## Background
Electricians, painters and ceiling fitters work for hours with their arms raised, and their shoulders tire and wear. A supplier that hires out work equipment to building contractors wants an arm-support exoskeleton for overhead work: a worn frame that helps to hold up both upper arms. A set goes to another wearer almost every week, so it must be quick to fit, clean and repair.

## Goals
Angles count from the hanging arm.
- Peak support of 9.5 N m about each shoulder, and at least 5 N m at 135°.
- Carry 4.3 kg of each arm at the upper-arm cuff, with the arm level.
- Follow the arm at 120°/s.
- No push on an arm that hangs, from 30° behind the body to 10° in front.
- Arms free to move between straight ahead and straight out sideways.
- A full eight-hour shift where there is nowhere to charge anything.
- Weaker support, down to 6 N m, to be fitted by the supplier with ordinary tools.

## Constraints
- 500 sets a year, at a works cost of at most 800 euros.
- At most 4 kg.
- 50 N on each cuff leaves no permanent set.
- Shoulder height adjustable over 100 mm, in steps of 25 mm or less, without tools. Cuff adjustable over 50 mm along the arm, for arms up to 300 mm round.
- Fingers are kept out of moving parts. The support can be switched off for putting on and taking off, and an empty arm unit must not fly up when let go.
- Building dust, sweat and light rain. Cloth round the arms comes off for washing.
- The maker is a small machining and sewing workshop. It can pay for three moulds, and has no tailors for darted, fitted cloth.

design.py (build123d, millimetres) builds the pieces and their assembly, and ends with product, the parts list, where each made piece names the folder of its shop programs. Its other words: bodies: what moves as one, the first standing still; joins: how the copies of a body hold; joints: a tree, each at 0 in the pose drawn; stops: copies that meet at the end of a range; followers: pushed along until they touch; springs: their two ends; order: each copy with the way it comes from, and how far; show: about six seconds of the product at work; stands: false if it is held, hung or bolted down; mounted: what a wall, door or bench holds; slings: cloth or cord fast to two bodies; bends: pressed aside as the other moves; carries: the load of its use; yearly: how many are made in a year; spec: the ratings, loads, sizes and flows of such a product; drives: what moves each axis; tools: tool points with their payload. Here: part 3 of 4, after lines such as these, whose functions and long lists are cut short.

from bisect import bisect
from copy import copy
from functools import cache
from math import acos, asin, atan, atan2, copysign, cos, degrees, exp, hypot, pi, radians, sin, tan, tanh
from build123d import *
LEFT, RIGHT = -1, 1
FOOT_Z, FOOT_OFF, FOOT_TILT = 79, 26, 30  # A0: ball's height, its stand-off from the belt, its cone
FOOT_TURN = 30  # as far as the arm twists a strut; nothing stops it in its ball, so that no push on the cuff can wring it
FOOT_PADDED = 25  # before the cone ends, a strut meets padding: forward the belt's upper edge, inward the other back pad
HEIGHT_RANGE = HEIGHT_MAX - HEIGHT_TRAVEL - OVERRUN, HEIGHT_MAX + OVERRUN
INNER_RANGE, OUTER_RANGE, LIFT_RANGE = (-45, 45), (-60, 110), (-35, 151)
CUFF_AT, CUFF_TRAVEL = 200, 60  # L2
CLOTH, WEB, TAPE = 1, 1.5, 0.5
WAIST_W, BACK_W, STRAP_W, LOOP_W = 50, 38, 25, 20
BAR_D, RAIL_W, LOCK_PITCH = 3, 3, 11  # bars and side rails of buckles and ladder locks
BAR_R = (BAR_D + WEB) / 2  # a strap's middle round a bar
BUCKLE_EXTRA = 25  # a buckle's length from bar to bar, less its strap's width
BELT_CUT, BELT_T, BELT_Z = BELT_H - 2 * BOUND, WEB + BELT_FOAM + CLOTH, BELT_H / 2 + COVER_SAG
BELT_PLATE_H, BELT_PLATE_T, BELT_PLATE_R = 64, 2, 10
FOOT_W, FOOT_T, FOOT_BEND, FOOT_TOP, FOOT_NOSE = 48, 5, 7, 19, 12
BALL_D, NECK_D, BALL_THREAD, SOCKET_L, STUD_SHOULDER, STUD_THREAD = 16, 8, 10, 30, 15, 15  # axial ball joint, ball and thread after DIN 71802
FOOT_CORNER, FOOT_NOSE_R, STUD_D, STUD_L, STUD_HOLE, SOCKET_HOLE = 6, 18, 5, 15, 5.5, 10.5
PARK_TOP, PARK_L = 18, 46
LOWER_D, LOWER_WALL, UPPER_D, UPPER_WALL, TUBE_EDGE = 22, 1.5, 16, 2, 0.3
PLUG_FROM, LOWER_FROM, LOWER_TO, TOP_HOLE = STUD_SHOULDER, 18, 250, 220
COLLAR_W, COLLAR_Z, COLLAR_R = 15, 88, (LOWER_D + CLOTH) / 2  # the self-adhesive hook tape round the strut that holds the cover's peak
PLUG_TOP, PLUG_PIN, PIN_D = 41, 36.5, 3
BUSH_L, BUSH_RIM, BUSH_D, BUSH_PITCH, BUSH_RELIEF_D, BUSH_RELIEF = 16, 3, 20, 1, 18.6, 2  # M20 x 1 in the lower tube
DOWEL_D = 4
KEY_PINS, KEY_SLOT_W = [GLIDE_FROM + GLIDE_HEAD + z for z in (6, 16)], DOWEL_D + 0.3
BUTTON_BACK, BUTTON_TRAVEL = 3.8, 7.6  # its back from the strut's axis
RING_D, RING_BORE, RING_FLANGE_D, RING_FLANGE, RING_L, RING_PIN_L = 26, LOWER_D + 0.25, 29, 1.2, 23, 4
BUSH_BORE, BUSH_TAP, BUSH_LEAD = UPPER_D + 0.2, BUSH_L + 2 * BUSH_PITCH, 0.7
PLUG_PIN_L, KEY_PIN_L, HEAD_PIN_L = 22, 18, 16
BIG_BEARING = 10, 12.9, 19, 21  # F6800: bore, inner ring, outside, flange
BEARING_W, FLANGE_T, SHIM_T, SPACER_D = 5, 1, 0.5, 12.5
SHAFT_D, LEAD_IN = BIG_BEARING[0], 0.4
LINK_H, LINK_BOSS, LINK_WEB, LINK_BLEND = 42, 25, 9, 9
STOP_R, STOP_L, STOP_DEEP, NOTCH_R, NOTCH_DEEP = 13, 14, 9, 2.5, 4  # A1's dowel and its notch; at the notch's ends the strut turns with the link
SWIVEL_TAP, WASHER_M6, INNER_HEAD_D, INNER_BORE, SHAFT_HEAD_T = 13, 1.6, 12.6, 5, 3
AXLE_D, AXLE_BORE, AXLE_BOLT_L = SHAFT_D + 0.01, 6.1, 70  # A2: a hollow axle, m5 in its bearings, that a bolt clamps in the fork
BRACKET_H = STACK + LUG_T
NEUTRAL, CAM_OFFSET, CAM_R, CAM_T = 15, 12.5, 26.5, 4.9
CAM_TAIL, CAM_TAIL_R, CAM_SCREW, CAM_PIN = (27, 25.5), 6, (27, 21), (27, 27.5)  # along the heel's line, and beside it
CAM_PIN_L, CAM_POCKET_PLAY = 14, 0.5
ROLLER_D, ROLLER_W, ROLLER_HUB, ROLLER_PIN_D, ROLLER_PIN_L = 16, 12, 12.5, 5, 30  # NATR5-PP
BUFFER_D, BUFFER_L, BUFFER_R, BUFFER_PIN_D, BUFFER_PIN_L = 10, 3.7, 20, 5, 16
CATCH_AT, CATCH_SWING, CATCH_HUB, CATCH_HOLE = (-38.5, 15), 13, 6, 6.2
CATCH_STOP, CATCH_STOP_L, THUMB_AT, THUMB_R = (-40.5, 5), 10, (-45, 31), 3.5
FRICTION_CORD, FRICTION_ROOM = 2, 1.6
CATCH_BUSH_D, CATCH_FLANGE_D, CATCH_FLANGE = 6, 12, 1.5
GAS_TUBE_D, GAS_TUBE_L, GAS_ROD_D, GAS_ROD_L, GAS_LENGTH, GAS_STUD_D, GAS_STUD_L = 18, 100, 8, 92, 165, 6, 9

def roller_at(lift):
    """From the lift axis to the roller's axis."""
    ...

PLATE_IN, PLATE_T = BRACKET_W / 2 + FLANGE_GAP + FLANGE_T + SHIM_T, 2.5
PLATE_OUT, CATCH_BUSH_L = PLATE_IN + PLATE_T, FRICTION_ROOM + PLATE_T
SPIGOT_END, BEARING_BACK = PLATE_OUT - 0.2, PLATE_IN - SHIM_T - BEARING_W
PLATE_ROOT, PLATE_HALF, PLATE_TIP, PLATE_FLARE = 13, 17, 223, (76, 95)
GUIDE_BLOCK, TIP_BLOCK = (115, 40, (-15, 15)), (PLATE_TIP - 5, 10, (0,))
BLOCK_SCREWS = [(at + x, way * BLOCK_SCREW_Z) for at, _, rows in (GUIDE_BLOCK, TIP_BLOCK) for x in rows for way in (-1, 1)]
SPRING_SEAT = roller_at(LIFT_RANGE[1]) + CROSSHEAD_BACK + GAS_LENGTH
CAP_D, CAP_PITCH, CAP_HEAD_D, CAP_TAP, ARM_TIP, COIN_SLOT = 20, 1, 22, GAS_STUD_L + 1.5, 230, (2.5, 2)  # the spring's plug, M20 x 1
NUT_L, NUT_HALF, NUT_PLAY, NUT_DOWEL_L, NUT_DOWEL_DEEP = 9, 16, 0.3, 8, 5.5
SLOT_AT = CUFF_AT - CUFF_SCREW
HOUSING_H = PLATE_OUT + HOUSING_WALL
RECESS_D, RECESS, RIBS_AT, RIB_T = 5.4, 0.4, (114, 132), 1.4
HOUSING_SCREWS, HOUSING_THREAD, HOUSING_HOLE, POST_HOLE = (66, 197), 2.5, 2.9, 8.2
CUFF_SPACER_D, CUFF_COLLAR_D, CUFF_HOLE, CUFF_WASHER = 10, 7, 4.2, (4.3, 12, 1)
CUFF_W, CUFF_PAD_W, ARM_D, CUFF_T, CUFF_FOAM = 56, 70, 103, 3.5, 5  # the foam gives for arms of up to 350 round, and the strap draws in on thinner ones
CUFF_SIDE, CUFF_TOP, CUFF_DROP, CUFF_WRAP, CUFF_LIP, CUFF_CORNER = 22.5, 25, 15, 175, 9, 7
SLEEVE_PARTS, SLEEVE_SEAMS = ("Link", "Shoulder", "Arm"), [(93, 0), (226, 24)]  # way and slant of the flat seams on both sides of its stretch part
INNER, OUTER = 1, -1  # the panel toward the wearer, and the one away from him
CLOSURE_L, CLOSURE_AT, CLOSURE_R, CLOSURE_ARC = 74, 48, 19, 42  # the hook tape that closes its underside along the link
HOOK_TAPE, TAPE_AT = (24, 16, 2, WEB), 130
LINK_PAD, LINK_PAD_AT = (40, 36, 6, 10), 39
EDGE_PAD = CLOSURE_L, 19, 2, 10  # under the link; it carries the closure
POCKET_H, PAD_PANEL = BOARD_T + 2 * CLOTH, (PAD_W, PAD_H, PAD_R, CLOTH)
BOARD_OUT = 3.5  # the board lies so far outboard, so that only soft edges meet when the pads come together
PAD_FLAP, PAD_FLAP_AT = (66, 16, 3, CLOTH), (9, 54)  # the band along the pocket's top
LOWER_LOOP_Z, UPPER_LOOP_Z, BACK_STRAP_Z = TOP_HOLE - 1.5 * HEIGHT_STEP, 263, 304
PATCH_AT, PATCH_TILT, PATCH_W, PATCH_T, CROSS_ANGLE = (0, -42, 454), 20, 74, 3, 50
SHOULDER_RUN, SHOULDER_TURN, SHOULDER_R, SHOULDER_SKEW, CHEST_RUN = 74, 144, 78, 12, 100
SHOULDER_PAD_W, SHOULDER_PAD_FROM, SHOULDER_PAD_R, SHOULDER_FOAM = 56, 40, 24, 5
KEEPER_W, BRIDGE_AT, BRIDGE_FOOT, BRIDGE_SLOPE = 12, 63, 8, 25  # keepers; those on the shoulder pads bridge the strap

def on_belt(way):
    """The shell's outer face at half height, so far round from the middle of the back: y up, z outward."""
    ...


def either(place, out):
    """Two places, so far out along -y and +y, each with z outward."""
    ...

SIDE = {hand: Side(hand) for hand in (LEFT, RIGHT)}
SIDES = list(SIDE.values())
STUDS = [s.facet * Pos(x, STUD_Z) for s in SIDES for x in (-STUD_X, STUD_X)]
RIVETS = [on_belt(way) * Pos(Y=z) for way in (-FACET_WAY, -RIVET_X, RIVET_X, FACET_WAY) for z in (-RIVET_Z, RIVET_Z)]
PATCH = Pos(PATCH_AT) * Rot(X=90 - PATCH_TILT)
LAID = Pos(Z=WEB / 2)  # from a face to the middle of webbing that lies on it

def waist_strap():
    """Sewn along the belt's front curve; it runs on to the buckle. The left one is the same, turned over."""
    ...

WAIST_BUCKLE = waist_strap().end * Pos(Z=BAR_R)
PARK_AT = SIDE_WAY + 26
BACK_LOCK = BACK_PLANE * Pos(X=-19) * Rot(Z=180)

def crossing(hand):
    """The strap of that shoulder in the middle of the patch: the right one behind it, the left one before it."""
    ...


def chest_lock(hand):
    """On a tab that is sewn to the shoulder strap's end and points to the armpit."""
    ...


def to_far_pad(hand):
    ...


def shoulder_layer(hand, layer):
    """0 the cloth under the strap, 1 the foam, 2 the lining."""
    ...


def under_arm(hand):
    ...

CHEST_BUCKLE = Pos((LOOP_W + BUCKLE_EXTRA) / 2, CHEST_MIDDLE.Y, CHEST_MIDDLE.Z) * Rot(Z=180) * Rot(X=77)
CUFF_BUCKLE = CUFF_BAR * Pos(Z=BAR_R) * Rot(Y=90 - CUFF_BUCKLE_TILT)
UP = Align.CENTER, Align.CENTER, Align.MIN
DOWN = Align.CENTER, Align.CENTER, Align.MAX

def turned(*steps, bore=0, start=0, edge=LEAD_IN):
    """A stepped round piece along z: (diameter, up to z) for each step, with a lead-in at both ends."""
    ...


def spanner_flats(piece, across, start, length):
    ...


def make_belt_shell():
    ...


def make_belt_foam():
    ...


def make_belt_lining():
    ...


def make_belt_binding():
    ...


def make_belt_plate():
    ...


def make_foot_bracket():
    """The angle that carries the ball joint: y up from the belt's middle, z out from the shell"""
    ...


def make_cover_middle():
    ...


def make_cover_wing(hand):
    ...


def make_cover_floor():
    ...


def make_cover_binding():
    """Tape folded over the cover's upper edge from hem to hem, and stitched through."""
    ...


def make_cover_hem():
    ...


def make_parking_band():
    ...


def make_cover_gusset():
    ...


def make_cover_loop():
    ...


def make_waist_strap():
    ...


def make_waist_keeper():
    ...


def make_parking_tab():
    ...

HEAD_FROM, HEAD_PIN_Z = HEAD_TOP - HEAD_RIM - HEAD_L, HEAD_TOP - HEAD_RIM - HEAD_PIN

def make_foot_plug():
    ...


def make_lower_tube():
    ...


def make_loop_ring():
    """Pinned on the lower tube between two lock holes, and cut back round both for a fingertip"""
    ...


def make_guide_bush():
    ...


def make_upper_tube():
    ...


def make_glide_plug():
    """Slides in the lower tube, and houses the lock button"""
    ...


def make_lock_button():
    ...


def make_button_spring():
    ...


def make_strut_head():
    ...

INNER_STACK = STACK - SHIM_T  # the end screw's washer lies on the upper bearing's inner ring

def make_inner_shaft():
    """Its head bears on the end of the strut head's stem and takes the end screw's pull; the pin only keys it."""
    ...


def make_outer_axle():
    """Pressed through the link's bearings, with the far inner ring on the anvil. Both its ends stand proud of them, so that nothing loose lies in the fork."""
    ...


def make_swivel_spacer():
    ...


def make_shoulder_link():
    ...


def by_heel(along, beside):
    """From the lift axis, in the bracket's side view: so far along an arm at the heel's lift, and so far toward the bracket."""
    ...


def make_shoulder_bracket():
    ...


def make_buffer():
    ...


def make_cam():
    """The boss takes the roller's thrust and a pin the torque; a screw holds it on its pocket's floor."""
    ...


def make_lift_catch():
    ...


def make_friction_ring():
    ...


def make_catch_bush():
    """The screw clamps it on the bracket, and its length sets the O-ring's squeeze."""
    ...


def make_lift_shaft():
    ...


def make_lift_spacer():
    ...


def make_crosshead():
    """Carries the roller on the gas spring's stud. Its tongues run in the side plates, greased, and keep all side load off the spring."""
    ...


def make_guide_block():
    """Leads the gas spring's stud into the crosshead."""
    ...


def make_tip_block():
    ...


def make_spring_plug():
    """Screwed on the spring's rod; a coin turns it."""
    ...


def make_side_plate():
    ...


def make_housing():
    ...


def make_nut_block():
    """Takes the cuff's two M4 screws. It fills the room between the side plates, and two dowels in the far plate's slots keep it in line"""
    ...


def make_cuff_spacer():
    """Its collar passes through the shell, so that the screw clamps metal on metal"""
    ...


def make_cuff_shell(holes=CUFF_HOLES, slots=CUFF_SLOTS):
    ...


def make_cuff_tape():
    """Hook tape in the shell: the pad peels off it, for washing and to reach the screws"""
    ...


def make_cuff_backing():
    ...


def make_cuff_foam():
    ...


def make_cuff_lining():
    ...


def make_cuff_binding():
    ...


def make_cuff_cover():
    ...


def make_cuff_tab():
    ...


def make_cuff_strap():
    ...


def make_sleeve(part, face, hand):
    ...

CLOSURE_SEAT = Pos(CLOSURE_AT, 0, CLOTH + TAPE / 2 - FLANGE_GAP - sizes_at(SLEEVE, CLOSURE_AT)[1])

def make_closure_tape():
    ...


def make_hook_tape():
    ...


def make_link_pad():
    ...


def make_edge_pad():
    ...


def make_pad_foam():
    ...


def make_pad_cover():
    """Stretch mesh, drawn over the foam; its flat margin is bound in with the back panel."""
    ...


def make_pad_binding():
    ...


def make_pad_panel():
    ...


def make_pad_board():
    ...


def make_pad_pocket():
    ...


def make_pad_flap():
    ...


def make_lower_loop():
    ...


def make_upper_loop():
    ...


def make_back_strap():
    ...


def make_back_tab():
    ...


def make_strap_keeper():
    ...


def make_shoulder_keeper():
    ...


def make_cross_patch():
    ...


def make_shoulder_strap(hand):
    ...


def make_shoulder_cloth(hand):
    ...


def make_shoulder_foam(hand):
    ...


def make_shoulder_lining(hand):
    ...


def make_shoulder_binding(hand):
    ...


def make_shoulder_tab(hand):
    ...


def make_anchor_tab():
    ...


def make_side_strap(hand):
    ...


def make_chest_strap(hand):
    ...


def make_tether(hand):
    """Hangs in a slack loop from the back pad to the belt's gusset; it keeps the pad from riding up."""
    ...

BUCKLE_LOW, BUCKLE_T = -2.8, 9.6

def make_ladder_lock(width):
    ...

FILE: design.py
def buckle_end(width, length):
    """A buckle half's body, with the strap's bar at the origin."""
    with BuildPart() as piece:
        with BuildSketch(Plane.XY.offset(BUCKLE_LOW)), Locations((-4, 0)):
            RectangleRounded(length + 4, width + 1 + 2 * RAIL_W, 2.5, align=(Align.MIN, Align.CENTER))
        extrude(amount=BUCKLE_T)
        fillet(piece.edges().group_by(Axis.Z)[-1], 1.5)
        Box(9, width + 1, 20, mode=Mode.SUBTRACT)
        Cylinder(BAR_D / 2, width + 1 + RAIL_W, rotation=(90, 0, 0))
    return piece.part


def make_buckle_socket(width):
    mouth = width + BUCKLE_EXTRA - 9
    with BuildPart() as piece:
        add(buckle_end(width, mouth))
        with Locations((mouth, 0, 2)):
            Box(2 * (mouth - 7), width + 2, 5.6, mode=Mode.SUBTRACT)
        with BuildSketch(), Locations((mouth / 2, -width / 2 - 4), (mouth / 2, width / 2 + 4)):
            RectangleRounded(mouth / 2.5, 14, 3)
        extrude(amount=BUCKLE_T, both=True, mode=Mode.SUBTRACT)
    return piece.part


def make_buckle_plug(width):
    mouth = width + BUCKLE_EXTRA - 9
    with BuildPart() as piece:
        add(Pos(X=width + BUCKLE_EXTRA) * Rot(Z=180) * buckle_end(width, 9))
        with BuildSketch(Plane.XY.offset(-0.7)):
            with Locations(*((mouth, y) for y in (1 - width / 2, 0, width / 2 - 1))):
                Rectangle(0.65 * mouth, 3, align=(Align.MAX, Align.CENTER))
            with Locations((mouth / 2, -width / 2 - 0.5), (mouth / 2, width / 2 + 0.5)):
                RectangleRounded(mouth / 2.5 - 0.2, 5, 1.5)
        extrude(amount=5.4)
    return piece.part


def make_d_ring():
    with BuildPart() as piece:
        with BuildSketch(mode=Mode.PRIVATE) as middle:
            Rectangle(20, STRAP_W + 7, align=(Align.MIN, Align.CENTER))
            fillet(middle.vertices().group_by(Axis.X)[-1], 14)
            fillet(middle.vertices().group_by(Axis.X)[0], 3)
        path = middle.wire()
        with BuildSketch(Plane(path @ 0, z_dir=path % 0)):
            Circle(BAR_D / 2)
        sweep(path=path)
    return piece.part


def make_ball_socket():
    """Its mouth is a cone that stops the stud's neck."""
    mouth = lambda z: NECK_D / 2 / cos(radians(FOOT_TILT)) + z * tan(radians(FOOT_TILT))
    with BuildPart() as piece:
        with BuildSketch(Plane.XZ):
            Polygon((BALL_THREAD / 2, -SOCKET_L), (9.5, -SOCKET_L), (9.5, -13), (12, -7), (12, 2), (10, 5), (mouth(5), 5), (mouth(0), 0), (0, 0), (0, -15),
                    (BALL_THREAD / 2, -15), align=None)
        revolve(axis=Axis.Z)
        Sphere(BALL_D / 2 + 0.03, mode=Mode.SUBTRACT)
    return spanner_flats(piece.part, 17, -SOCKET_L, 16)


def make_ball_stud():
    with BuildPart() as piece:
        Sphere(BALL_D / 2)
        add(turned((NECK_D, STUD_SHOULDER), (BALL_THREAD, STUD_SHOULDER + STUD_THREAD), edge=0))
        with BuildSketch(Plane.XY.offset(STUD_SHOULDER)):
            RegularPolygon(13 / 2, 6, major_radius=False)
        extrude(amount=-3.5)
    return piece.part


def make_inner_ring(sizes):
    return turned((sizes[1], 0), start=-BEARING_W, bore=sizes[0], edge=0)


def make_outer_ring(sizes):
    return turned((sizes[2], -FLANGE_T), (sizes[3], 0), start=-BEARING_W, bore=sizes[1] + 0.04, edge=0.2)


def make_gas_tube():
    with BuildPart() as piece:
        add(turned((GAS_STUD_D, 0), (GAS_TUBE_D, GAS_TUBE_L - 19), (GAS_TUBE_D - 1.5, GAS_TUBE_L - 17), (GAS_TUBE_D, GAS_TUBE_L), start=-GAS_STUD_L, edge=1))
        with Locations((0, 0, GAS_TUBE_L)):
            Cylinder(GAS_ROD_D / 2 + 0.03, GAS_TUBE_L - 7, align=DOWN, mode=Mode.SUBTRACT)
    return piece.part


def make_gas_rod():
    return turned((GAS_ROD_D, 0), (GAS_STUD_D, GAS_STUD_L), start=-GAS_ROD_L)


def make_roller_ring():
    return turned((ROLLER_D, ROLLER_W / 2 - 0.5), start=0.5 - ROLLER_W / 2, bore=ROLLER_HUB + 0.04)


def make_roller_hub():
    return turned((ROLLER_HUB, ROLLER_W / 2), start=-ROLLER_W / 2, bore=ROLLER_PIN_D, edge=0)


def make_button_screw(d, length):
    """ISO 7380."""
    head, high, key = {2.5: (4.7, 1.4, 1.5), 4: (7.6, 2.2, 2.5), 6: (10.5, 3.3, 4), 10: (17.5, 5.5, 6)}[d]
    with BuildPart() as piece:
        add(turned((d, 0), (head, high), start=-length, edge=0))
        fillet(piece.edges().sort_by(Axis.Z)[-1], 0.8 * high)
        with BuildSketch(Plane.XY.offset(high)):
            RegularPolygon(key / 2, 6, major_radius=False)
        extrude(amount=-0.6 * high, mode=Mode.SUBTRACT)
    return piece.part


def make_washer(bore, d, thick):
    return turned((d, thick), bore=bore, edge=0)


def make_dowel(d, length):
    return turned((d, length), edge=d / 10)


def make_lock_nut(d):
    """ISO 7040."""
    flats, high, collar, overall = {5: (8, 4.7, 7.4, 6.2), 6: (10, 5.2, 9.4, 7)}[d]
    with BuildPart() as piece:
        with BuildSketch():
            RegularPolygon(flats / 2, 6, major_radius=False)
        extrude(amount=high)
        Cylinder(collar / 2, overall, align=UP)
        Hole(d / 2)
    return piece.part


RIVET_GRIP = BELT_PLATE_T + WEB + 0.8


def make_rivet():
    with BuildPart() as piece:
        add(turned((7, -RIVET_GRIP), (4, 0), (7, 2.4), start=-RIVET_GRIP - 2.4, edge=0))
        ends = piece.edges().filter_by(GeomType.CIRCLE).sort_by(Axis.Z)
        fillet([ends[0], ends[-1]], 2.3)
    return piece.part


# =====================================================================================================

PARKS = [on_belt(hand * PARK_AT) * Pos(Z=CLOTH) for hand in SIDE]
WAIST_SIDES = [Pos(Z=2 * BELT_Z) * Rot(Y=180), Pos()]
LOCKS = [place for hand in SIDE for place in (to_far_pad(hand).end, chest_lock(hand), under_arm(hand).end)]
ACROSS, ALONG = Rot(X=90), Rot(Y=90)  # lay a turned piece along y, and along x


def loop_seats(s):
    return [s.saddle * Pos(Y=z) * Rot(Z=90 - 90 * s.hand) for z in (LOWER_LOOP_Z, UPPER_LOOP_Z)]


def tape_seats(s):
    """The hook tapes that keep the sleeve from creeping: on both housings, and on both link pads."""
    return [*either(s.arm * Pos(X=TAPE_AT), HOUSING_H), *either(s.link * Pos(X=LINK_PAD_AT), LINK_WEB / 2 + LINK_PAD[3])]


def pinned(place, z, length):
    return place * Pos(-length / 2, 0, z) * Rot(Y=90)


def each(piece, places):
    return [place * piece for place in places]

if __name__ == "__main__":
    assembly = Compound(children=[
        make_belt_shell(),  # Belt shell-1
        make_belt_foam(),  # Belt foam-1
        make_belt_lining(),  # Belt lining-1
        make_belt_binding(),  # Belt binding-1
        make_belt_plate(),  # Belt plate-1
        *each(make_rivet(), [place * Pos(Z=BELT_PLATE_T) for place in RIVETS]),  # Rivet
        *each(make_washer(4.3, 9, 0.8), [place * Pos(Z=BELT_PLATE_T - RIVET_GRIP) for place in RIVETS]),  # Rivet washer
        *each(turned((STUD_D, STUD_L), edge=0), STUDS),  # Clinch stud
        *each(make_foot_bracket(), [s.facet for s in SIDES]),  # Foot bracket
        *each(make_lock_nut(STUD_D), [place * Pos(Z=BELT_PLATE_T + FOOT_T) for place in STUDS]),  # Lock nut
        *each(make_ball_socket(), [s.socket for s in SIDES]),  # Ball socket
        *each(make_button_screw(BALL_THREAD, 16), [s.socket * Pos(Z=-SOCKET_L - FOOT_T) * Rot(X=180) for s in SIDES]),  # Socket screw
        make_cover_floor(),  # Cover floor-1
        make_cover_middle(),  # Cover middle-1
        make_cover_wing(LEFT),  # Cover wing left-1
        make_cover_wing(RIGHT),  # Cover wing right-1
        make_cover_binding(),  # Cover binding-1
        *each(make_cover_hem(), WAIST_SIDES),  # Cover hem
        *each(make_cover_gusset(), [s.facet for s in SIDES]),  # Cover gusset
        *each(make_cover_loop(), [s.strut * Pos(Z=COLLAR_Z) * Rot(Z=90 * s.hand) * ACROSS for s in SIDES]),  # Cover loop
        *each(make_waist_strap(), WAIST_SIDES),  # Waist strap
        *each(make_waist_keeper(), [side * waist_strap().end * Pos(X=-2 * KEEPER_W) * Rot(Z=90) for side in WAIST_SIDES]),  # Waist keeper
        WAIST_BUCKLE * make_buckle_socket(WAIST_W),  # Waist buckle socket-1
        WAIST_BUCKLE * make_buckle_plug(WAIST_W),  # Waist buckle plug-1
        *each(make_parking_band(), [place * Pos(Z=-CLOTH) for place in PARKS]),  # Parking band
        *each(make_parking_tab(), PARKS),  # Parking tab
        *each(make_buckle_socket(STRAP_W), [place * Pos(0, PARK_TOP, BAR_R) * LAID * Rot(Z=90) * Rot(Y=-12) for place in PARKS]),  # Parking buckle
        *each(make_d_ring(), [place * Pos(0, PARK_TOP - PARK_L, BAR_R) * LAID * Rot(Z=-90) for place in PARKS]),  # D ring

        *each(make_ball_stud(), [s.strut for s in SIDES]),  # Ball stud
        *each(make_foot_plug(), [s.strut for s in SIDES]),  # Foot plug
        *each(make_lower_tube(), [s.strut for s in SIDES]),  # Lower tube
        *each(make_dowel(PIN_D, PLUG_PIN_L), [pinned(s.strut, PLUG_PIN, PLUG_PIN_L) for s in SIDES]),  # Plug pin
        *each(make_guide_bush(), [s.strut for s in SIDES]),  # Guide bush
        *each(make_loop_ring(), [s.strut * Pos(Z=LOWER_LOOP_Z) for s in SIDES]),  # Loop ring
        *each(make_dowel(PIN_D, RING_PIN_L), [s.strut * Rot(Z=turn) * Pos(0.2 - RING_D / 2, 0, LOWER_LOOP_Z) * ALONG for s in SIDES for turn in (0, 180)]),  # Ring pin
        *each(make_upper_tube(), [s.slider for s in SIDES]),  # Upper tube
        *each(make_glide_plug(), [s.slider for s in SIDES]),  # Glide plug
        *each(make_dowel(DOWEL_D, KEY_PIN_L), [s.slider * Pos(0, LOWER_D / 2 - 0.1, z) * ACROSS for s in SIDES for z in KEY_PINS]),  # Catch pin
        *each(make_lock_button(), [s.button for s in SIDES]),  # Lock button
        *each(make_button_spring(), [s.button * Pos(Z=-BUTTON_TRAVEL) for s in SIDES]),  # Button spring
        *each(make_strut_head(), [s.head for s in SIDES]),  # Strut head
        *each(make_inner_shaft(), [s.head for s in SIDES]),  # Inner shaft
        *each(make_dowel(PIN_D, HEAD_PIN_L), [pinned(s.head, HEAD_PIN_Z, HEAD_PIN_L) for s in SIDES]),  # Head pin

        *each(make_shoulder_link(), [s.link * Rot(X=90 - 90 * s.hand) for s in SIDES]),  # Shoulder link
        *each(make_dowel(DOWEL_D, STOP_L), [s.link * Pos(STOP_R, 0, STOP_DEEP - STOP_L - LINK_H / 2) for s in SIDES]),  # Stop dowel
        *each(make_outer_ring(BIG_BEARING), [seat for s in SIDES for seat in s.seats]),  # Bearing outer
        *each(make_inner_ring(BIG_BEARING), [seat for s in SIDES for seat in s.seats]),  # Bearing inner
        *each(make_washer(SHAFT_D + 0.1, SPACER_D, SHIM_T), [seat for s in SIDES for seat in s.seats[:1] + s.seats[4:]]),  # Shim
        *each(make_swivel_spacer(), [place for s in SIDES for place in (s.head, s.bracket)]),  # Swivel spacer
        *each(make_washer(6.4, 12, WASHER_M6), [place for s in SIDES for place in (s.head * Pos(Z=INNER_STACK), s.bracket * Pos(Z=BRACKET_H), s.bracket * Pos(Z=-BRACKET_H - WASHER_M6))]),  # Swivel washer
        *each(make_button_screw(6, 12), [s.head * Pos(Z=INNER_STACK + WASHER_M6) for s in SIDES]),  # Swivel screw
        *each(make_outer_axle(), [s.bracket for s in SIDES]),  # Outer axle
        *each(make_button_screw(6, AXLE_BOLT_L), [s.bracket * Pos(Z=BRACKET_H + WASHER_M6) for s in SIDES]),  # Axle bolt
        *each(make_lock_nut(6), [s.bracket * Rot(X=180) * Pos(Z=BRACKET_H + WASHER_M6) for s in SIDES]),  # Axle nut
        *each(make_shoulder_bracket(), [s.bracket for s in SIDES]),  # Shoulder bracket
        *each(make_cam(), [s.pivot * ACROSS for s in SIDES]),  # Cam
        *each(make_dowel(PIN_D, CAM_PIN_L), [s.pivot * ACROSS * Pos(by_heel(*CAM_PIN)) * Pos(Z=CAM_T / 2 - CAM_PIN_L) for s in SIDES]),  # Cam pin
        *each(make_button_screw(4, 12), [s.pivot * ACROSS * Pos(by_heel(*CAM_SCREW)) * Pos(Z=CAM_T / 2) for s in SIDES]),  # Cam screw
        *each(make_dowel(BUFFER_PIN_D, BUFFER_PIN_L), [place * Pos(Z=BUFFER_L - BUFFER_PIN_L) for s in SIDES for place in s.buffers]),  # Buffer pin
        *each(make_buffer(), [place for s in SIDES for place in s.buffers]),  # Buffer
        *each(make_friction_ring(), [s.catch * Pos(Z=FRICTION_ROOM / 2) for s in SIDES]),  # Friction ring
        *each(make_lift_catch(), [s.catch * Pos(Z=FRICTION_ROOM + PLATE_T / 2) * Rot(X=90 - 90 * s.hand) * Rot(Z=-CATCH_SWING) for s in SIDES]),  # Lift catch
        *each(make_catch_bush(), [s.catch for s in SIDES]),  # Catch bush
        *each(make_button_screw(4, 20), [s.catch * Pos(Z=CATCH_BUSH_L + CATCH_FLANGE) for s in SIDES]),  # Catch screw
        *each(make_dowel(PIN_D, CATCH_STOP_L), [s.pivot * Pos(CATCH_STOP[0], -s.hand * SPIGOT_END, CATCH_STOP[1]) * Rot(X=-90 * s.hand) for s in SIDES]),  # Catch stop

        *each(make_roller_ring(), [s.roller * ACROSS for s in SIDES]),  # Roller ring
        *each(make_roller_hub(), [s.roller * ACROSS for s in SIDES]),  # Roller hub
        *each(make_dowel(ROLLER_PIN_D, ROLLER_PIN_L), [s.roller * Pos(Y=ROLLER_PIN_L / 2) * ACROSS for s in SIDES]),  # Roller pin
        *each(make_crosshead(), [s.roller for s in SIDES]),  # Crosshead
        *each(make_gas_tube(), [s.gas for s in SIDES]),  # Gas spring tube
        *each(make_gas_rod(), [s.arm * Pos(X=SPRING_SEAT) * ALONG for s in SIDES]),  # Gas spring rod
        *each(make_spring_plug(), [s.arm * ALONG for s in SIDES]),  # Spring plug

        *each(make_lift_shaft(), [s.arm * ACROSS for s in SIDES]),  # Lift shaft
        *each(make_lift_spacer(), [s.arm * ACROSS for s in SIDES]),  # Lift spacer
        *each(make_side_plate(), [s.arm * ACROSS * Pos(Z=z) for s in SIDES for z in (PLATE_IN, -PLATE_OUT)]),  # Side plate
        *each(make_guide_block(), [s.arm * Pos(X=GUIDE_BLOCK[0]) for s in SIDES]),  # Guide block
        *each(make_tip_block(), [s.arm * Pos(X=TIP_BLOCK[0]) for s in SIDES]),  # Tip block
        *each(make_button_screw(4, 10), [either(s.arm * Pos(x, 0, z), PLATE_OUT)[k] for s in SIDES for k in (0, 1) for x, z in [(0, 0), *BLOCK_SCREWS]]),  # Plate screw
        *each(make_housing(), [place for s in SIDES for place in either(s.arm, 0)]),  # Housing
        *each(make_button_screw(HOUSING_THREAD, 4), [place for s in SIDES for x in HOUSING_SCREWS for place in either(s.arm * Pos(X=x), HOUSING_H - RECESS)]),  # Housing screw

        *each(make_nut_block(), [s.sleeve * Pos(X=SLOT_AT) for s in SIDES]),  # Nut block
        *each(make_dowel(DOWEL_D, NUT_DOWEL_L), [place * Pos(Z=NUT_PLAY + NUT_DOWEL_DEEP - NUT_DOWEL_L - PLATE_IN) for s in SIDES for place in s.clamps]),  # Nut dowel
        *each(make_cuff_spacer(), [place for s in SIDES for place in s.clamps]),  # Cuff spacer
        *each(make_washer(*CUFF_WASHER), [place * Pos(Z=CUFF_SIDE + CUFF_T) for s in SIDES for place in s.clamps]),  # Cuff washer
        *each(make_button_screw(4, 20), [place * Pos(Z=CUFF_SIDE + CUFF_T + CUFF_WASHER[2]) for s in SIDES for place in s.clamps]),  # Cuff screw
        *each(make_cuff_shell(), [s.cuff for s in SIDES]),  # Cuff shell
        *each(make_cuff_tape(), [s.cuff for s in SIDES]),  # Cuff tape
        *each(make_cuff_backing(), [s.cuff for s in SIDES]),  # Cuff backing
        *each(make_cuff_foam(), [s.cuff for s in SIDES]),  # Cuff foam
        *each(make_cuff_binding(), [s.cuff for s in SIDES]),  # Cuff binding
        *each(make_cuff_lining(), [s.cuff for s in SIDES]),  # Cuff lining
        *each(make_cuff_cover(), [s.cuff for s in SIDES]),  # Cuff cover
        *each(make_cuff_tab(), [s.cuff for s in SIDES]),  # Cuff tab
        *each(make_cuff_strap(), [s.cuff for s in SIDES]),  # Cuff strap
        *each(make_buckle_socket(STRAP_W), [s.cuff * CUFF_BUCKLE for s in SIDES]),  # Cuff buckle socket
        *each(make_buckle_plug(STRAP_W), [s.cuff * CUFF_BUCKLE for s in SIDES]),  # Cuff buckle plug

        *each(make_link_pad(), [place for s in SIDES for place in either(s.link * Pos(X=LINK_PAD_AT), LINK_WEB / 2)]),  # Link pad
        *each(make_edge_pad(), [s.link * Pos(CLOSURE_AT, EDGE_PAD[3] / 2, -(LINK_H + EDGE_PAD[1]) / 2) * ACROSS for s in SIDES]),  # Edge pad
        *each(make_hook_tape(), [place for s in SIDES for place in tape_seats(s)]),  # Hook tape
        SIDE[LEFT].bracket * make_sleeve("Link", INNER, LEFT),  # Link sleeve inner left-1
        SIDE[LEFT].bracket * make_sleeve("Link", OUTER, LEFT),  # Link sleeve outer left-1
        SIDE[LEFT].bracket * make_sleeve("Shoulder", INNER, LEFT),  # Shoulder sleeve inner left-1
        SIDE[LEFT].bracket * make_sleeve("Shoulder", OUTER, LEFT),  # Shoulder sleeve outer left-1
        SIDE[LEFT].bracket * make_sleeve("Arm", INNER, LEFT),  # Arm sleeve inner left-1
        SIDE[LEFT].bracket * make_sleeve("Arm", OUTER, LEFT),  # Arm sleeve outer left-1
        SIDE[RIGHT].bracket * make_sleeve("Link", INNER, RIGHT),  # Link sleeve inner right-1
        SIDE[RIGHT].bracket * make_sleeve("Link", OUTER, RIGHT),  # Link sleeve outer right-1
        SIDE[RIGHT].bracket * make_sleeve("Shoulder", INNER, RIGHT),  # Shoulder sleeve inner right-1
        SIDE[RIGHT].bracket * make_sleeve("Shoulder", OUTER, RIGHT),  # Shoulder sleeve outer right-1
        SIDE[RIGHT].bracket * make_sleeve("Arm", INNER, RIGHT),  # Arm sleeve inner right-1
        SIDE[RIGHT].bracket * make_sleeve("Arm", OUTER, RIGHT),  # Arm sleeve outer right-1
        *each(make_closure_tape(), [s.link * CLOSURE_SEAT for s in SIDES]),  # Closure tape

        *each(make_pad_pocket(), [s.pad * Pos(s.hand * BOARD_OUT, 0, CLOTH - POCKET_H) for s in SIDES]),  # Pad pocket
        *each(make_pad_flap(), [s.pad * Pos(s.hand * PAD_FLAP_AT[0], PAD_FLAP_AT[1]) for s in SIDES]),  # Pad flap
        *each(make_pad_board(), [s.pad * Pos(s.hand * BOARD_OUT, 0, CLOTH - POCKET_H) for s in SIDES]),  # Pad board
        *each(make_pad_panel(), [s.pad * Pos(Z=-POCKET_H - CLOTH) for s in SIDES]),  # Pad panel
        *each(make_pad_foam(), [s.pad * Pos(Z=-POCKET_H - CLOTH) * Rot(X=180) for s in SIDES]),  # Pad foam
        *each(make_pad_cover(), [s.pad * Pos(Z=-POCKET_H - CLOTH) * Rot(X=180) for s in SIDES]),  # Pad cover
        *each(make_pad_binding(), [s.pad * Pos(Z=-POCKET_H - CLOTH) for s in SIDES]),  # Pad binding
        *each(make_lower_loop(), [loop_seats(s)[0] for s in SIDES]),  # Lower loop
        *each(make_upper_loop(), [loop_seats(s)[1] for s in SIDES]),  # Upper loop
        make_tether(LEFT),  # Tether left-1
        make_tether(RIGHT),  # Tether right-1
        make_back_strap(),  # Back strap-1
        make_back_tab(),  # Back tab-1
        BACK_LOCK * make_ladder_lock(BACK_W),  # Back ladder lock-1
        BACK_LOCK * Pos(X=-38) * Rot(Z=90) * make_strap_keeper(),  # Strap keeper-1
        PATCH * Pos(Z=-PATCH_T / 2) * make_cross_patch(),  # Cross patch-1
        make_shoulder_strap(LEFT),  # Shoulder strap left-1
        make_shoulder_strap(RIGHT),  # Shoulder strap right-1
        make_shoulder_cloth(LEFT),  # Shoulder cloth left-1
        make_shoulder_cloth(RIGHT),  # Shoulder cloth right-1
        make_shoulder_foam(LEFT),  # Shoulder foam left-1
        make_shoulder_foam(RIGHT),  # Shoulder foam right-1
        make_shoulder_lining(LEFT),  # Shoulder lining left-1
        make_shoulder_lining(RIGHT),  # Shoulder lining right-1
        make_shoulder_binding(LEFT),  # Shoulder binding left-1
        make_shoulder_binding(RIGHT),  # Shoulder binding right-1
        make_shoulder_tab(LEFT),  # Shoulder tab left-1
        make_shoulder_tab(RIGHT),  # Shoulder tab right-1
        *each(make_shoulder_keeper(), [crossing(hand) * Pos(X=BRIDGE_AT) * Rot(Z=90) for hand in SIDE]),  # Shoulder keeper
        make_side_strap(LEFT),  # Side strap left-1
        make_side_strap(RIGHT),  # Side strap right-1
        *each(make_ladder_lock(STRAP_W), LOCKS),  # Ladder lock
        *each(make_anchor_tab(), LOCKS),  # Anchor tab
        make_chest_strap(LEFT),  # Chest strap left-1
        make_chest_strap(RIGHT),  # Chest strap right-1
        CHEST_BUCKLE * make_buckle_socket(LOOP_W),  # Chest buckle socket-1
        CHEST_BUCKLE * make_buckle_plug(LOOP_W),  # Chest buckle plug-1
    ])


# =====================================================================================================


def made(material, finish, *names):
    return {name: {"folder": name.lower().replace(" ", "_"), "material": material, "finish": finish} for name in names}


def pair(*names):
    return [f"{name} {word}" for name in names for word in ("left", "right")]


def sleeves(*parts):
    return [f"{part} sleeve {face}" for part in parts for face in ("inner", "outer")]


def unit(bought, material, finish, grams):
    return {name: {"bought": bought, "material": material, "finish": finish, "grams": mass} for name, mass in grams.items()}


def thread(male, d, pitch, start, end):
    return [{"male": male, "d": d, "pitch": pitch, "from": [0, 0, start], "to": [0, 0, end]}]


PIECES = {
    **made("fabric", "#2b2b2e fabric", "Belt shell", "Cover floor", "Cover middle", "Cover gusset", "Cuff cover", "Cuff backing", "Cross patch",
           *pair("Cover wing", *sleeves(*SLEEVE_PARTS), "Shoulder cloth")),
    **made("fabric", "#35353c fabric", "Pad pocket"),
    **made("fabric", "#202024 fabric", "Belt lining", "Cuff lining", "Pad panel", "Pad cover", "Hook tape", "Closure tape", "Cuff tape", "Strap keeper", "Cover loop",
           "Waist keeper", "Shoulder keeper", "Cover hem", "Parking band", "Pad flap", *pair("Shoulder lining")),
    **made("fabric", "#252527 fabric", "Waist strap", "Parking tab", "Cuff tab", "Cuff strap", "Lower loop", "Upper loop", "Back strap", "Back tab", "Anchor tab",
           *pair("Shoulder strap", "Chest strap")),
    **made("fabric", "#8d8f96 fabric", *pair("Side strap", "Shoulder tab")),
    **made("foam", "black foam", "Belt foam", "Cuff foam", "Link pad", "Edge pad", "Pad foam", *pair("Shoulder foam")),
    **made("PP", "black plastic", "Pad board"),
    **made("PA6-GF30", "black plastic", "Housing", "Cuff shell"),
    **made("acetal (POM)", "black plastic", "Guide bush", "Glide plug", "Loop ring", "Crosshead"),
    **made("rubber PU", "black rubber", "Buffer"),
    **made("aluminium 5052-H32", "aluminium", "Belt plate", "Foot bracket"),
    **made("aluminium 6061-T6", "#1c1c1f anodised", "Lower tube", "Foot plug", "Strut head", "Shoulder link", "Shoulder bracket", "Cuff spacer", "Spring plug"),
    **made("aluminium 7075-T6", "#1c1c1f anodised", "Upper tube"),
    **made("aluminium 7075-T6", "aluminium", "Side plate", "Lift catch"),
    **made("aluminium 6061-T6", "aluminium", "Swivel spacer", "Lift spacer", "Guide block", "Tip block", "Nut block"),
    **made("alloy steel 42CrMo4", "zinc steel", "Inner shaft", "Outer axle", "Lift shaft"),
    **made("case-hardening steel 16MnCr5", "blackened steel", "Cam"),
    **made("stainless steel 303", "stainless steel", "Lock button", "Catch bush"),
    **made("stainless steel 304", "stainless steel", "Button spring"),
    **unit("gas spring 8/18, stroke 60, 165 between M6 studs, 700 N, high-cycle, groove-damped on extension: 0.03, 0.08, 0.08 and 0.03 m/s at 23, 16, 8 and 0 mm from its end",
           "steel", "black paint", {"Gas spring tube": 70, "Gas spring rod": 40}),
    **unit("axial ball joint 16 mm, M10, 8 mm neck of grade 8.8, aluminium housing with a rolled rim, 30 degrees each way", "steel", "zinc steel", {"Ball socket": 17, "Ball stud": 31}),
    **unit("nylon binding tape 26 x 0.5, 1.75 m off the roll", "fabric", "#202024 fabric", {"Belt binding": 11}),
    **unit("nylon binding tape 20 x 0.5, 0.75 m off the roll", "fabric", "#202024 fabric", dict.fromkeys(pair("Shoulder binding"), 3.8)),
    **unit("nylon binding tape 20 x 0.5, 0.56 m off the roll", "fabric", "#202024 fabric", {"Cuff binding": 2.8}),
    **unit("nylon binding tape 15 x 0.5, 0.5 m off the roll", "fabric", "#202024 fabric", {"Pad binding": 1.9}),
    **unit("nylon binding tape 15 x 0.5, 0.48 m off the roll", "fabric", "#202024 fabric", {"Cover binding": 1.8}),
    **unit("hollow-braid polyester cord 9 mm, 0.16 m off the roll", "fabric", "#252527 fabric", dict.fromkeys(pair("Tether"), 2.9)),
    **unit("flanged ball bearing F6800-2RS 10 x 19 x 5", "stainless steel", "stainless steel", {"Bearing outer": 4.1, "Bearing inner": 2}),
    **unit("needle bearing track roller NATR5-PP 5 x 16 x 12", "steel", "steel", {"Roller ring": 7, "Roller hub": 7}),
    **unit("hardened dowel pin ISO 8734 5 x 30", "steel", "steel", {"Roller pin": 4.6}),
    **unit("large washer ISO 7093 M4", "stainless steel", "stainless steel", {"Cuff washer": 0.8}),
    **unit("coiled spring pin ISO 8750 5 x 16", "stainless steel", "stainless steel", {"Buffer pin": 1.7}),
    **unit("coiled spring pin ISO 8750 3 x 14", "stainless steel", "stainless steel", {"Cam pin": 0.5}),
    **unit("coiled spring pin ISO 8750 3 x 10", "stainless steel", "stainless steel", {"Catch stop": 0.4}),
    **unit("slotted spring pin ISO 8752 3 x 4", "stainless steel", "stainless steel", {"Ring pin": 0.15}),
    **unit("hardened dowel pin ISO 8734 4 x 14", "steel", "steel", {"Stop dowel": 1.4}),
    **unit("bearing shim ring 10 x 12.5 x 0.5", "stainless steel", "stainless steel", {"Shim": 0.2}),
    **unit("coiled spring pin ISO 8750 3 x 22", "stainless steel", "stainless steel", {"Plug pin": 0.9}),
    **unit("coiled spring pin ISO 8750 3 x 16", "stainless steel", "stainless steel", {"Head pin": 0.6}),
    **unit("side-release buckle 50 mm", "acetal (POM)", "black plastic", {"Waist buckle socket": 18, "Waist buckle plug": 12}),
    **unit("side-release buckle 25 mm", "acetal (POM)", "#1e2a8a plastic", {"Cuff buckle socket": 6, "Cuff buckle plug": 4}),
    **unit("socket half of a side-release buckle 25 mm", "acetal (POM)", "#1e2a8a plastic", {"Parking buckle": 6}),
    **unit("side-release buckle 20 mm", "acetal (POM)", "black plastic", {"Chest buckle socket": 4.5, "Chest buckle plug": 3}),
    **unit("ladder lock buckle 25 mm", "acetal (POM)", "black plastic", {"Ladder lock": 3.4}),
    **unit("ladder lock buckle 38 mm", "acetal (POM)", "black plastic", {"Back ladder lock": 4.2}),
    **unit("welded D ring 25 mm", "stainless steel", "stainless steel", {"D ring": 5}),
    **{name: {"bought": size} for name, size in {
        "Rivet": f"RIVET 4x{RIVET_GRIP}", "Rivet washer": "ISO7089 M4", "Clinch stud": f"STUD M5x{STUD_L}", "Lock nut": "ISO7040 M5", "Socket screw": f"ISO7380 M{BALL_THREAD}x16",
        "Cam screw": "ISO7380 M4x12", "Catch screw": "ISO7380 M4x20", "Friction ring": f"ORING {CATCH_BUSH_D}x{FRICTION_CORD}",
        "Catch pin": f"ISO2338 {DOWEL_D}x{KEY_PIN_L}", "Nut dowel": f"ISO2338 {DOWEL_D}x{NUT_DOWEL_L}", "Swivel washer": "ISO7089 M6", "Swivel screw": "ISO7380 M6x12",
        "Axle bolt": f"ISO7380 M6x{AXLE_BOLT_L}", "Axle nut": "ISO7040 M6", "Plate screw": "ISO7380 M4x10", "Housing screw": "ISO7380 M2.5x4", "Cuff screw": "ISO7380 M4x20"}.items()},
}
PIECES["Ball socket"]["threads"] = thread(False, BALL_THREAD, 1.5, -SOCKET_L, -15)
PIECES["Ball stud"]["threads"] = thread(True, BALL_THREAD, 1.5, STUD_SHOULDER, STUD_SHOULDER + STUD_THREAD)
PIECES["Lower tube"]["threads"] = thread(False, BUSH_D, BUSH_PITCH, LOWER_TO, LOWER_TO - BUSH_TAP)
PIECES["Guide bush"]["threads"] = thread(True, BUSH_D, BUSH_PITCH, LOWER_TO - BUSH_RELIEF, LOWER_TO - BUSH_L)
PIECES["Gas spring rod"]["threads"] = thread(True, GAS_STUD_D, 1, 0, GAS_STUD_L)
PIECES["Spring plug"]["threads"] = thread(True, CAP_D, CAP_PITCH, PLATE_TIP - BUSH_RELIEF, SPRING_SEAT)
PIECES["Tip block"]["threads"] = [{"male": False, "d": CAP_D, "pitch": CAP_PITCH, "from": [TIP_BLOCK[1] / 2, 0, 0], "to": [-TIP_BLOCK[1] / 2, 0, 0]}]

X, Y, Z = Vector(1, 0, 0), Vector(0, 1, 0), Vector(0, 0, 1)


def spot(place):
    return list(place.position)


def way(place, local):
    return list((place * Pos(local)).position - place.position)


def names_of(s):
    """Names of one side's copies: c("Housing", 2) are both of its two, c("Housing", 2, 1) is the first of them."""
    def c(piece, count=1, *which):
        if f"{piece} {s.word}" in PIECES:
            return [f"{piece} {s.word}-1"]
        return [f"{piece}-{(s.hand == RIGHT) * count + k}" for k in which or range(1, count + 1)]
    return c, lambda *pieces: [name for piece in pieces for name in c(piece)]


PLATE_SCREWS = 1 + len(BLOCK_SCREWS)
SHOULDER_PAD = "Shoulder strap", "Shoulder cloth", "Shoulder foam", "Shoulder lining", "Shoulder binding", "Shoulder keeper", "Shoulder tab"
# the shoulder harness hangs on the back pads and tips with the wearer's trunk, as the struts do; it is listed with the right one
HARNESS = ["Cross patch-1", "Chest buckle socket-1", "Chest buckle plug-1",
           *(name for c, one in map(names_of, SIDES) for name in one(*SHOULDER_PAD, "Chest strap") + c("Ladder lock", 3, 1, 2) + c("Anchor tab", 3, 2))]


def bodies_of(s):
    c, one = names_of(s)
    # the pad lies on the wearer's back and the tubes twist in its loops; it is listed with its strut
    pad = one("Pad pocket", "Pad flap", "Pad board", "Pad panel", "Pad foam", "Pad cover", "Pad binding", "Lower loop", "Upper loop", "Tether", "Cover loop")
    crossed, _ = names_of(SIDE[-s.hand])
    back = ["Back tab-1", "Back ladder lock-1", "Back strap-1", "Strap keeper-1"] if s.hand == LEFT else HARNESS
    swivel = lambda k: c("Bearing inner", 6, 2 * k - 1, 2 * k) + c("Swivel spacer", 2, k)
    bodies = {
        "strut": one("Lower tube", "Ball stud", "Foot plug", "Plug pin", "Guide bush", "Loop ring") + c("Ring pin", 2) + pad + back + crossed("Anchor tab", 3, 1),
        "slider": one("Upper tube", "Glide plug", "Button spring", "Strut head", "Inner shaft", "Head pin", "Swivel screw")
        + c("Catch pin", 2) + swivel(1) + c("Shim", 3, 1) + c("Swivel washer", 3, 1),
        "button": one("Lock button"),
        "link": one("Shoulder link", "Edge pad", "Closure tape", "Stop dowel", *sleeves("Link")) + c("Link pad", 2) + c("Hook tape", 4, 3, 4) + c("Bearing outer", 6, 1, 2, 3, 4),
        # the sleeve's stretch part is listed with the bracket, which lies in its middle
        "bracket": one("Shoulder bracket", "Cam", "Cam pin", "Cam screw", "Outer axle", "Axle bolt", "Axle nut", *sleeves("Shoulder")) + swivel(2)
        + one("Friction ring", "Catch bush", "Catch screw", "Catch stop") + c("Swivel washer", 3, 2, 3) + c("Bearing outer", 6, 5, 6) + c("Buffer pin", 2) + c("Buffer", 2),
        "catch": one("Lift catch"),
        "crosshead": one("Crosshead", "Roller pin", "Roller hub"),
        "gas tube": one("Gas spring tube"),
        "roller": one("Roller ring"),
        "arm": c("Side plate", 2) + c("Housing", 2) + c("Hook tape", 4, 1, 2) + c("Plate screw", 2 * PLATE_SCREWS) + c("Housing screw", 4)
        + one("Lift shaft", "Lift spacer", "Guide block", "Tip block", "Spring plug", "Gas spring rod", *sleeves("Arm"))
        + c("Bearing inner", 6, 5, 6) + c("Shim", 3, 2, 3),
        "cuff": one("Cuff shell", "Cuff foam", "Cuff lining", "Cuff cover", "Cuff tab", "Cuff strap", "Cuff buckle socket", "Cuff buckle plug")
        + one("Cuff tape", "Cuff backing", "Cuff binding", "Nut block") + c("Nut dowel", 2) + c("Cuff spacer", 2) + c("Cuff washer", 2) + c("Cuff screw", 2),
    }
    return {f"{s.word} {name}": copies for name, copies in bodies.items()}


def medial(s):
    """Which of two copies, the first on -y and the second on +y of the arm, is the wearer's side; then the other."""
    return (2, 1) if s.hand == RIGHT else (1, 2)


BOUND_LAYERS = {"Cuff": ("backing", "lining"), "Shoulder": ("cloth", "lining"), "Pad": ("panel", "cover")}


def joins_of(s):
    c, one = names_of(s)
    _, other = names_of(SIDE[-s.hand])
    inner, outer = medial(s)
    joins = {
        "press": [
            # coiled pins are 0.2 oversize and spring into drilled holes; they are drawn as fitted
            one("Plug pin", "Foot plug"), one("Plug pin", "Lower tube"), *([name, *c(piece)] for name in c("Ring pin", 2) for piece in ("Lower tube", "Loop ring")),
            *([name, *c(piece)] for name in c("Catch pin", 2) for piece in ("Upper tube", "Glide plug")),
            *(one("Head pin", piece) for piece in ("Upper tube", "Strut head", "Inner shaft")),
            *([name, "Belt plate-1"] for name in c("Clinch stud", 2)),  # their ribbed heads are clinched flush into the plate
            one("Stop dowel", "Shoulder link"), *([name, *c("Shoulder bracket")] for name in one("Cam pin", "Catch stop") + c("Buffer pin", 2)), one("Cam pin", "Cam"),
            *([*c("Outer axle"), name] for name in c("Bearing inner", 6, 3, 4)), *([name, *c("Nut block")] for name in c("Nut dowel", 2)),
            one("Roller pin", "Crosshead")],
        "glue": [
            *([name, *c("Shoulder link")] for name in c("Bearing outer", 6, 1, 2, 3, 4) + c("Link pad", 2)),
            *([name, *c("Shoulder bracket")] for name in c("Bearing outer", 6, 5, 6) + c("Buffer", 2)),
            one("Strut head", "Upper tube"), one("Cuff tape", "Cuff shell"), one("Cuff cover", "Cuff shell"), one("Pad foam", "Pad panel"), one("Cover loop", "Lower tube"),
            # the foams are laminated to their cloths before the edges are bound
            *(one(f"{pad} foam", f"{pad} {cloth}") for pad in ("Cuff", "Shoulder") for cloth in BOUND_LAYERS[pad]),
            one("Edge pad", "Shoulder link"), one("Closure tape", "Edge pad"), *(list(pair) for pair in zip(c("Hook tape", 4), c("Housing", 2) + c("Link pad", 2)))],
        "sew": [
            *([name, *c(f"{part} sleeve {face}")] for face, k in (("inner", inner), ("outer", outer))
              for part, name in zip(("Arm", "Link", "Link"), c("Hook tape", 4, k, k + 2) + c("Closure tape"))),
            one("Cuff tape", "Cuff backing"), one("Cover wing", "Cover loop"),
            *(one(*sleeves(part)) for part in SLEEVE_PARTS), *(one(*seam) for part in ("Link", "Arm") for seam in zip(sleeves(part), sleeves("Shoulder"))),
            *(one(f"{pad} binding", f"{pad} {layer}") for pad, layers in BOUND_LAYERS.items() for layer in layers),
            one("Pad pocket", "Pad panel"), one("Lower loop", "Pad pocket"), one("Upper loop", "Pad pocket"), one("Pad flap", "Pad pocket"),
            one("Waist keeper", "Waist strap"), one("Shoulder keeper", "Shoulder binding"), one("Shoulder tab", "Shoulder strap"),
            one("Tether", "Pad pocket"), one("Tether", "Cover gusset"), [*c("Cover gusset"), "Belt binding-1"], one("Cover hem", "Cover wing"),
            # the allowances that are turned in along the cover's lower edge aren't drawn
            *([*c("Cover wing"), name] for name in ("Belt binding-1", "Cover floor-1", "Cover middle-1", "Cover binding-1")),
            [*c("Waist strap"), "Belt shell-1"], [*c("Parking band"), "Belt shell-1"], one("Parking tab", "Parking band"),
            [*c("Shoulder strap"), "Cross patch-1"], one("Shoulder strap", "Shoulder binding"), one("Chest strap", "Shoulder strap"),
            c("Anchor tab", 3, 1) + other("Pad pocket"), c("Anchor tab", 3, 2) + c("Shoulder strap"), [*c("Anchor tab", 3, 3), "Belt binding-1"]],
    }
    return [[*copies, kind] for kind, pairs in joins.items() for copies in pairs]

def joints_of(s):
    c, one = names_of(s)
    stroke = [roller_at(end) for end in LIFT_RANGE[::-1]]

    def joint(name, kind, on, moves, place, axis, ends=None, now=0, after=None, **more):
        more |= {"range": [end - now for end in ends]} if ends else {}
        more |= {"after": {f"{s.word} {first}": value for first, value in after.items()}} if after else {}
        return {"name": f"{s.word} {name}", "type": kind, "on": on if on == "belt" else f"{s.word} {on}", "moves": f"{s.word} {moves}",
                "at": spot(place), "axis": way(place, axis), **more}

    return [
        # the wearer's back holds the strut up, the arm places the free swivels, and its weight holds the lift against the gas spring
        joint("foot", "ball", "belt", "strut", s.socket, Z, holds_by="load",
              range={"tilt": sorted((s.hand * FOOT_TILT, -s.hand * FOOT_PADDED)), "lean": [-FOOT_TILT, FOOT_PADDED], "turn": [-FOOT_TURN, FOOT_TURN]}),
        joint("height", "slide", "strut", "slider", s.slider * Pos(Z=TOP_HOLE), Z, HEIGHT_RANGE, s.height,
              after={"button": BUTTON_TRAVEL}, holds_by=one("Lock button", "Lower tube")),
        joint("button", "slide", "slider", "button", s.button, -Z, (0, BUTTON_TRAVEL)),
        joint("inner swivel", "hinge", "slider", "link", s.link, Z * s.hand, INNER_RANGE, s.inner, holds_by="load"),
        joint("outer swivel", "hinge", "link", "bracket", s.bracket, Z * s.hand, OUTER_RANGE, s.outer, holds_by="hand"),
        joint("lift", "hinge", "bracket", "arm", s.pivot, -Y, LIFT_RANGE, s.lift, holds_by="load"),
        joint("catch", "hinge", "bracket", "catch", s.catch * Pos(Z=CATCH_BUSH_L / 2), Z * s.hand, (0, CATCH_SWING), holds_by=one("Friction ring", "Lift catch")),
        joint("cuff", "slide", "arm", "cuff", s.clamps[0] * Pos(Z=PLATE_IN), X * s.hand, (-CUFF_TRAVEL / 2, CUFF_TRAVEL / 2),
              holds_by=c("Cuff spacer", 2, 1) + c("Side plate", 2, medial(s)[0])),
        joint("crosshead", "slide", "arm", "crosshead", s.roller, X, stroke, roller_at(s.lift)),
        joint("gas spring", "slide", "arm", "gas tube", s.gas * Pos(Z=GAS_TUBE_L), Z, stroke, roller_at(s.lift)),
        joint("roller", "hinge", "crosshead", "roller", s.roller, Y),
    ]


def stops_of(s):
    c, one = names_of(s)
    stops = [("height", HEIGHT_RANGE[1] - s.height, c("Catch pin", 2, 2) + c("Lower tube")), ("height", HEIGHT_RANGE[0] - s.height, one("Glide plug", "Foot plug")),
             ("button", 0, one("Lock button", "Upper tube")), ("button", BUTTON_TRAVEL, one("Lock button", "Glide plug")),
             *(("inner swivel", end - s.inner, one("Stop dowel", "Strut head")) for end in INNER_RANGE),
             *(("outer swivel", end - s.outer, one("Shoulder link", "Shoulder bracket")) for end in OUTER_RANGE),
             *(("catch", end, one("Lift catch", "Catch stop")) for end in (0, CATCH_SWING)),
             *(("lift", end - s.lift, c("Side plate", 2, 1) + c("Buffer", 2, 1)) for end in LIFT_RANGE),
             *(("cuff", end * CUFF_TRAVEL / 2, c("Cuff screw", 2, 1) + c("Side plate", 2, medial(s)[0])) for end in (-1, 1))]
    return [{"joint": f"{s.word} {joint}", "at": at, "between": between} for joint, at, between in stops]


# Limp cloth and webbing, and what pushes it aside when one strut tips on its ball; plugs and pins are named with the tube that they fill
PUSHED_ASIDE = [
    (["Shoulder cloth left-1", "Shoulder binding left-1"], ["Upper tube-1", "Strut head-1", "Inner shaft-1"]),
    (["Shoulder lining left-1"], ["Upper tube-1"]),
    (["Side strap left-1"], ["Glide plug-1"]),
    (["Side strap right-1"], ["Upper tube-2", "Glide plug-2", "Catch pin-3", "Catch pin-4"]),
    (["Pad binding-1"], ["Ladder lock-4"]),
    (["Cover binding-1"], ["Lower tube-1", "Lower tube-2"]),
]


def put(copies, place=None, local=Z, travel=40, **more):
    return {"put": copies, **({"from": way(place, local), "travel": travel} if place else {}), **more}


def laid(copies, how="wound"):
    return [{"put": [name], "in_place": how} for name in copies]


def group(name, steps, *arrives):
    return [{"group": name, "steps": steps}, put(["@" + name], *arrives)]


def wrapped(name, steps):
    """Sewn together on the bench, then laid in place and held by hook tape."""
    return [{"group": name, "steps": steps}, *laid(["@" + name])]


def order_of(s):
    c, one = names_of(s)
    inner, outer = medial(s)
    bearing = lambda k: put(c("Bearing outer", 6, k) + c("Bearing inner", 6, k), s.seats[k - 1])
    shim = lambda k: put(c("Shim", 3, k), (s.seats[:1] + s.seats[4:])[k - 1])
    out = {1: -Y, 2: Y}
    sunk = {name: way(s.button, -Z * (BUTTON_TRAVEL - 0.1)) for name in c("Lock button")}  # it lies in its pocket while the tubes pass over it
    # the loops are sewn to pocket and board before the pad is closed, and slid down the strut before its head is fitted; they are listed there
    pad = [put(c("Pad board")), *laid(c("Pad pocket")), put(c("Pad flap"), s.pad),
           *(put(c(piece), s.pad, -Z) for piece in ("Pad panel", "Pad foam", "Pad cover")), *laid(c("Pad binding"))]
    strut = [
        put(c("Glide plug")), put(c("Button spring"), s.button), put(c("Lock button"), s.button),
        put(c("Upper tube"), s.strut, Z, 80, aside=sunk), put(c("Lower tube"), s.strut, -Z, 150, aside=sunk), put(c("Catch pin", 2), s.strut, Y),
        put(c("Loop ring"), s.strut, Z, 330, aside=sunk), put(c("Ring pin", 2, 1), s.strut, -X), put(c("Ring pin", 2, 2), s.strut, X),
        put(c("Foot plug"), s.strut, -Z), put(c("Plug pin"), s.strut, X), put(c("Guide bush"), s.strut, Z, 260),
        *group(f"{s.word} pad", pad, s.pad, -Z), *laid(one("Lower loop", "Upper loop"), "threaded"),
        *group(f"{s.word} head", [put(c("Inner shaft")), put(c("Strut head"), s.strut, Z, 90)], s.strut), put(c("Head pin"), s.strut, X),
        put(one("Ball stud", "Ball socket"), s.strut, -Z),
    ]
    link = [
        put(c("Shoulder link")), put(c("Stop dowel"), s.link, -Z),
        bearing(1), put(c("Swivel spacer", 2, 1), s.link), bearing(2), bearing(3), put(c("Swivel spacer", 2, 2), s.link), bearing(4),
        put(c("Outer axle"), s.link, Z, 60),
    ]
    screws = lambda k: put(c("Plate screw", 2 * PLATE_SCREWS)[(k - 1) * PLATE_SCREWS:k * PLATE_SCREWS], s.arm, out[k])
    crosshead = [put(c("Crosshead")), put(one("Roller ring", "Roller hub"), s.arm, -X), put(c("Roller pin"), s.arm, Y)]
    cartridge = [put(one("Gas spring tube", "Gas spring rod")), put(c("Spring plug"), s.arm, X)]
    arm = [
        put(c("Shoulder bracket")), bearing(5), put(c("Lift spacer"), s.arm, Y), bearing(6),
        *(put(c(piece), s.arm, -Y) for piece in ("Cam", "Cam pin", "Cam screw")), *(put(c(piece, 2, k), s.arm, out[k]) for piece in ("Buffer pin", "Buffer") for k in out),
        *(put(c(piece), s.catch) for piece in ("Catch stop", "Friction ring", "Lift catch", "Catch bush", "Catch screw")),
        put(c("Lift shaft"), s.arm, Y), shim(2), shim(3), *group(f"{s.word} follower", crosshead, s.arm, X),
        put(c("Side plate", 2, outer), s.arm, out[outer]), put(one("Guide block", "Tip block"), s.arm, out[inner]), screws(outer),
        *group(f"{s.word} nut", [put(c("Nut block")), put(c("Nut dowel", 2), s.arm, out[outer])], s.arm, out[inner]),
        put(c("Side plate", 2, inner), s.arm, out[inner]), screws(inner),
        *(put(copies, s.arm, out[k]) for k in out for copies in (c("Housing", 2, k), c("Housing screw", 4, k, k + 2), c("Hook tape", 4, k))),
        *group(f"{s.word} cartridge", cartridge, s.arm, X, 200),
    ]
    cuff = [
        put(c("Cuff spacer", 2), s.cuff, Y), put(c("Cuff shell"), s.cuff, Y), put(c("Cuff washer", 2), s.cuff, Y, 20), put(c("Cuff screw", 2), s.cuff, Y, 25),
        *laid(one("Cuff tape", "Cuff cover")), *wrapped(f"{s.word} cuff pad", [put(c("Cuff foam")), *laid(one("Cuff backing", "Cuff lining", "Cuff binding"))]),
        put(one("Cuff buckle socket", "Cuff buckle plug"), s.cuff), *laid(one("Cuff tab", "Cuff strap"), "threaded"),
    ]
    return [
        put(c("Foot bracket"), s.facet), put(c("Lock nut", 2), s.facet), put(c("Cover gusset"), s.facet),
        *group(f"{s.word} strut", strut, s.socket), put(c("Socket screw"), s.socket, -Z),
        *laid(one("Tether", "Cover loop")),
        put(c("Shim", 3, 1), s.link, Z, 60), *group(f"{s.word} link", link, s.link, Z, 60),
        put(c("Swivel washer", 3, 1), s.link), put(c("Swivel screw"), s.link),
        *group(f"{s.word} arm unit", arm, s.bracket, X), put(c("Swivel washer", 3, 2), s.bracket), put(c("Axle bolt"), s.bracket, Z, 80),
        put(c("Swivel washer", 3, 3), s.bracket, -Z), put(c("Axle nut"), s.bracket, -Z),
        *(put(copies, s.link, out[k], 20) for k in out for copies in (c("Link pad", 2, k), c("Hook tape", 4, k + 2))),
        put(c("Edge pad"), s.link, -Z, 20), *laid(c("Closure tape")), *wrapped(f"{s.word} sleeve", [put(c("Link sleeve inner")), *laid(one(*sleeves(*SLEEVE_PARTS)[1:]))]), *cuff,
    ]


def harness_order(s):
    c, one = names_of(s)
    locks = LOCKS[3 * (s.hand == RIGHT):]
    top = shoulder_layer(s.hand, 1).at(SHOULDER_RUN - SHOULDER_PAD_FROM + SHOULDER_R * radians(SHOULDER_TURN) / 2)
    return [
        put(c("Ladder lock", 3, 1), locks[0]), *laid(c("Anchor tab", 3, 1) + c("Shoulder strap"), "threaded"),
        *group(f"{s.word} shoulder pad", [put(c("Shoulder foam")), *laid(one("Shoulder cloth", "Shoulder lining", "Shoulder binding"))], top, -Z), *laid(one("Shoulder keeper", "Shoulder tab")),
        *(step for k in (2, 3) for step in (put(c("Ladder lock", 3, k), locks[k - 1], Z, 15), *laid(c("Anchor tab", 3, k), "threaded"))),
        *laid(c("Side strap"), "threaded"),
    ]


BELT_ORDER = [
    put(["Belt plate-1"]), *(put([f"Clinch stud-{k}"], place, -Z, 20) for k, place in enumerate(STUDS, 1)), *laid(["Belt shell-1"]),
    *(put([f"{piece}-{k}"], place, side, 15) for k, place in enumerate(RIVETS, 1) for piece, side in (("Rivet washer", -Z), ("Rivet", Z))),
    put(["Belt foam-1"], Pos(), Z, 120), *laid(["Belt lining-1", "Belt binding-1", "Parking band-1", "Parking band-2"]),
    put(["Waist buckle socket-1", "Waist buckle plug-1"], WAIST_BUCKLE), *laid(["Waist strap-1", "Waist strap-2"], "threaded"), *laid(["Waist keeper-1", "Waist keeper-2"]),
    *(step for k, place in enumerate(PARKS, 1) for step in (put([f"Parking buckle-{k}", f"D ring-{k}"], place), *laid([f"Parking tab-{k}"], "threaded"))),
]


def reach(left, right):
    upright = {f"{s.word} foot.{axis}": 0 for s in SIDES for axis in ("tilt", "lean", "turn")}
    return upright | {f"{s.word} {joint}": angle - now for s, angles in zip(SIDES, (left, right))
            for joint, angle, now in zip(("inner swivel", "outer swivel", "lift"), angles, (s.inner, s.outer, s.lift))}


CUFF_LOAD = 50

product = {
    "name": "Arm-support exoskeleton for overhead work",
    "yearly": 500,
    "pieces": PIECES,
    "bodies": {"belt": ["Belt plate-1"], **bodies_of(SIDE[LEFT]), **bodies_of(SIDE[RIGHT])},
    # the cuff's screws have a nylon locking patch, and the others are set in medium thread-locker; neither is listed as a join
    "joins": [
        ["Belt foam-1", "Belt shell-1", "glue"], ["Belt lining-1", "Belt foam-1", "glue"],
        *(["Belt binding-1", f"{piece}-1", "sew"] for piece in ("Belt shell", "Belt lining", "Cover floor")),
        ["Cover middle-1", "Cover floor-1", "sew"], ["Cover middle-1", "Cover binding-1", "sew"],
        ["Back tab-1", "Pad pocket-1", "sew"], ["Back strap-1", "Pad pocket-2", "sew"], ["Strap keeper-1", "Back strap-1", "sew"],
        *(join for s in SIDES for join in joins_of(s)),
    ],
    "joints": [joint for s in SIDES for joint in joints_of(s)],
    "stops": [stop for s in SIDES for stop in stops_of(s)],
    "followers": [{"joint": f"{s.word} {joint}", "between": [f"{piece}-{k}" for piece in pieces], "toward": -1} for k, s in enumerate(SIDES, 1)
                  for joint, *pieces in (("crosshead", "Roller ring", "Cam"), ("gas spring", "Gas spring tube", "Crosshead"))],
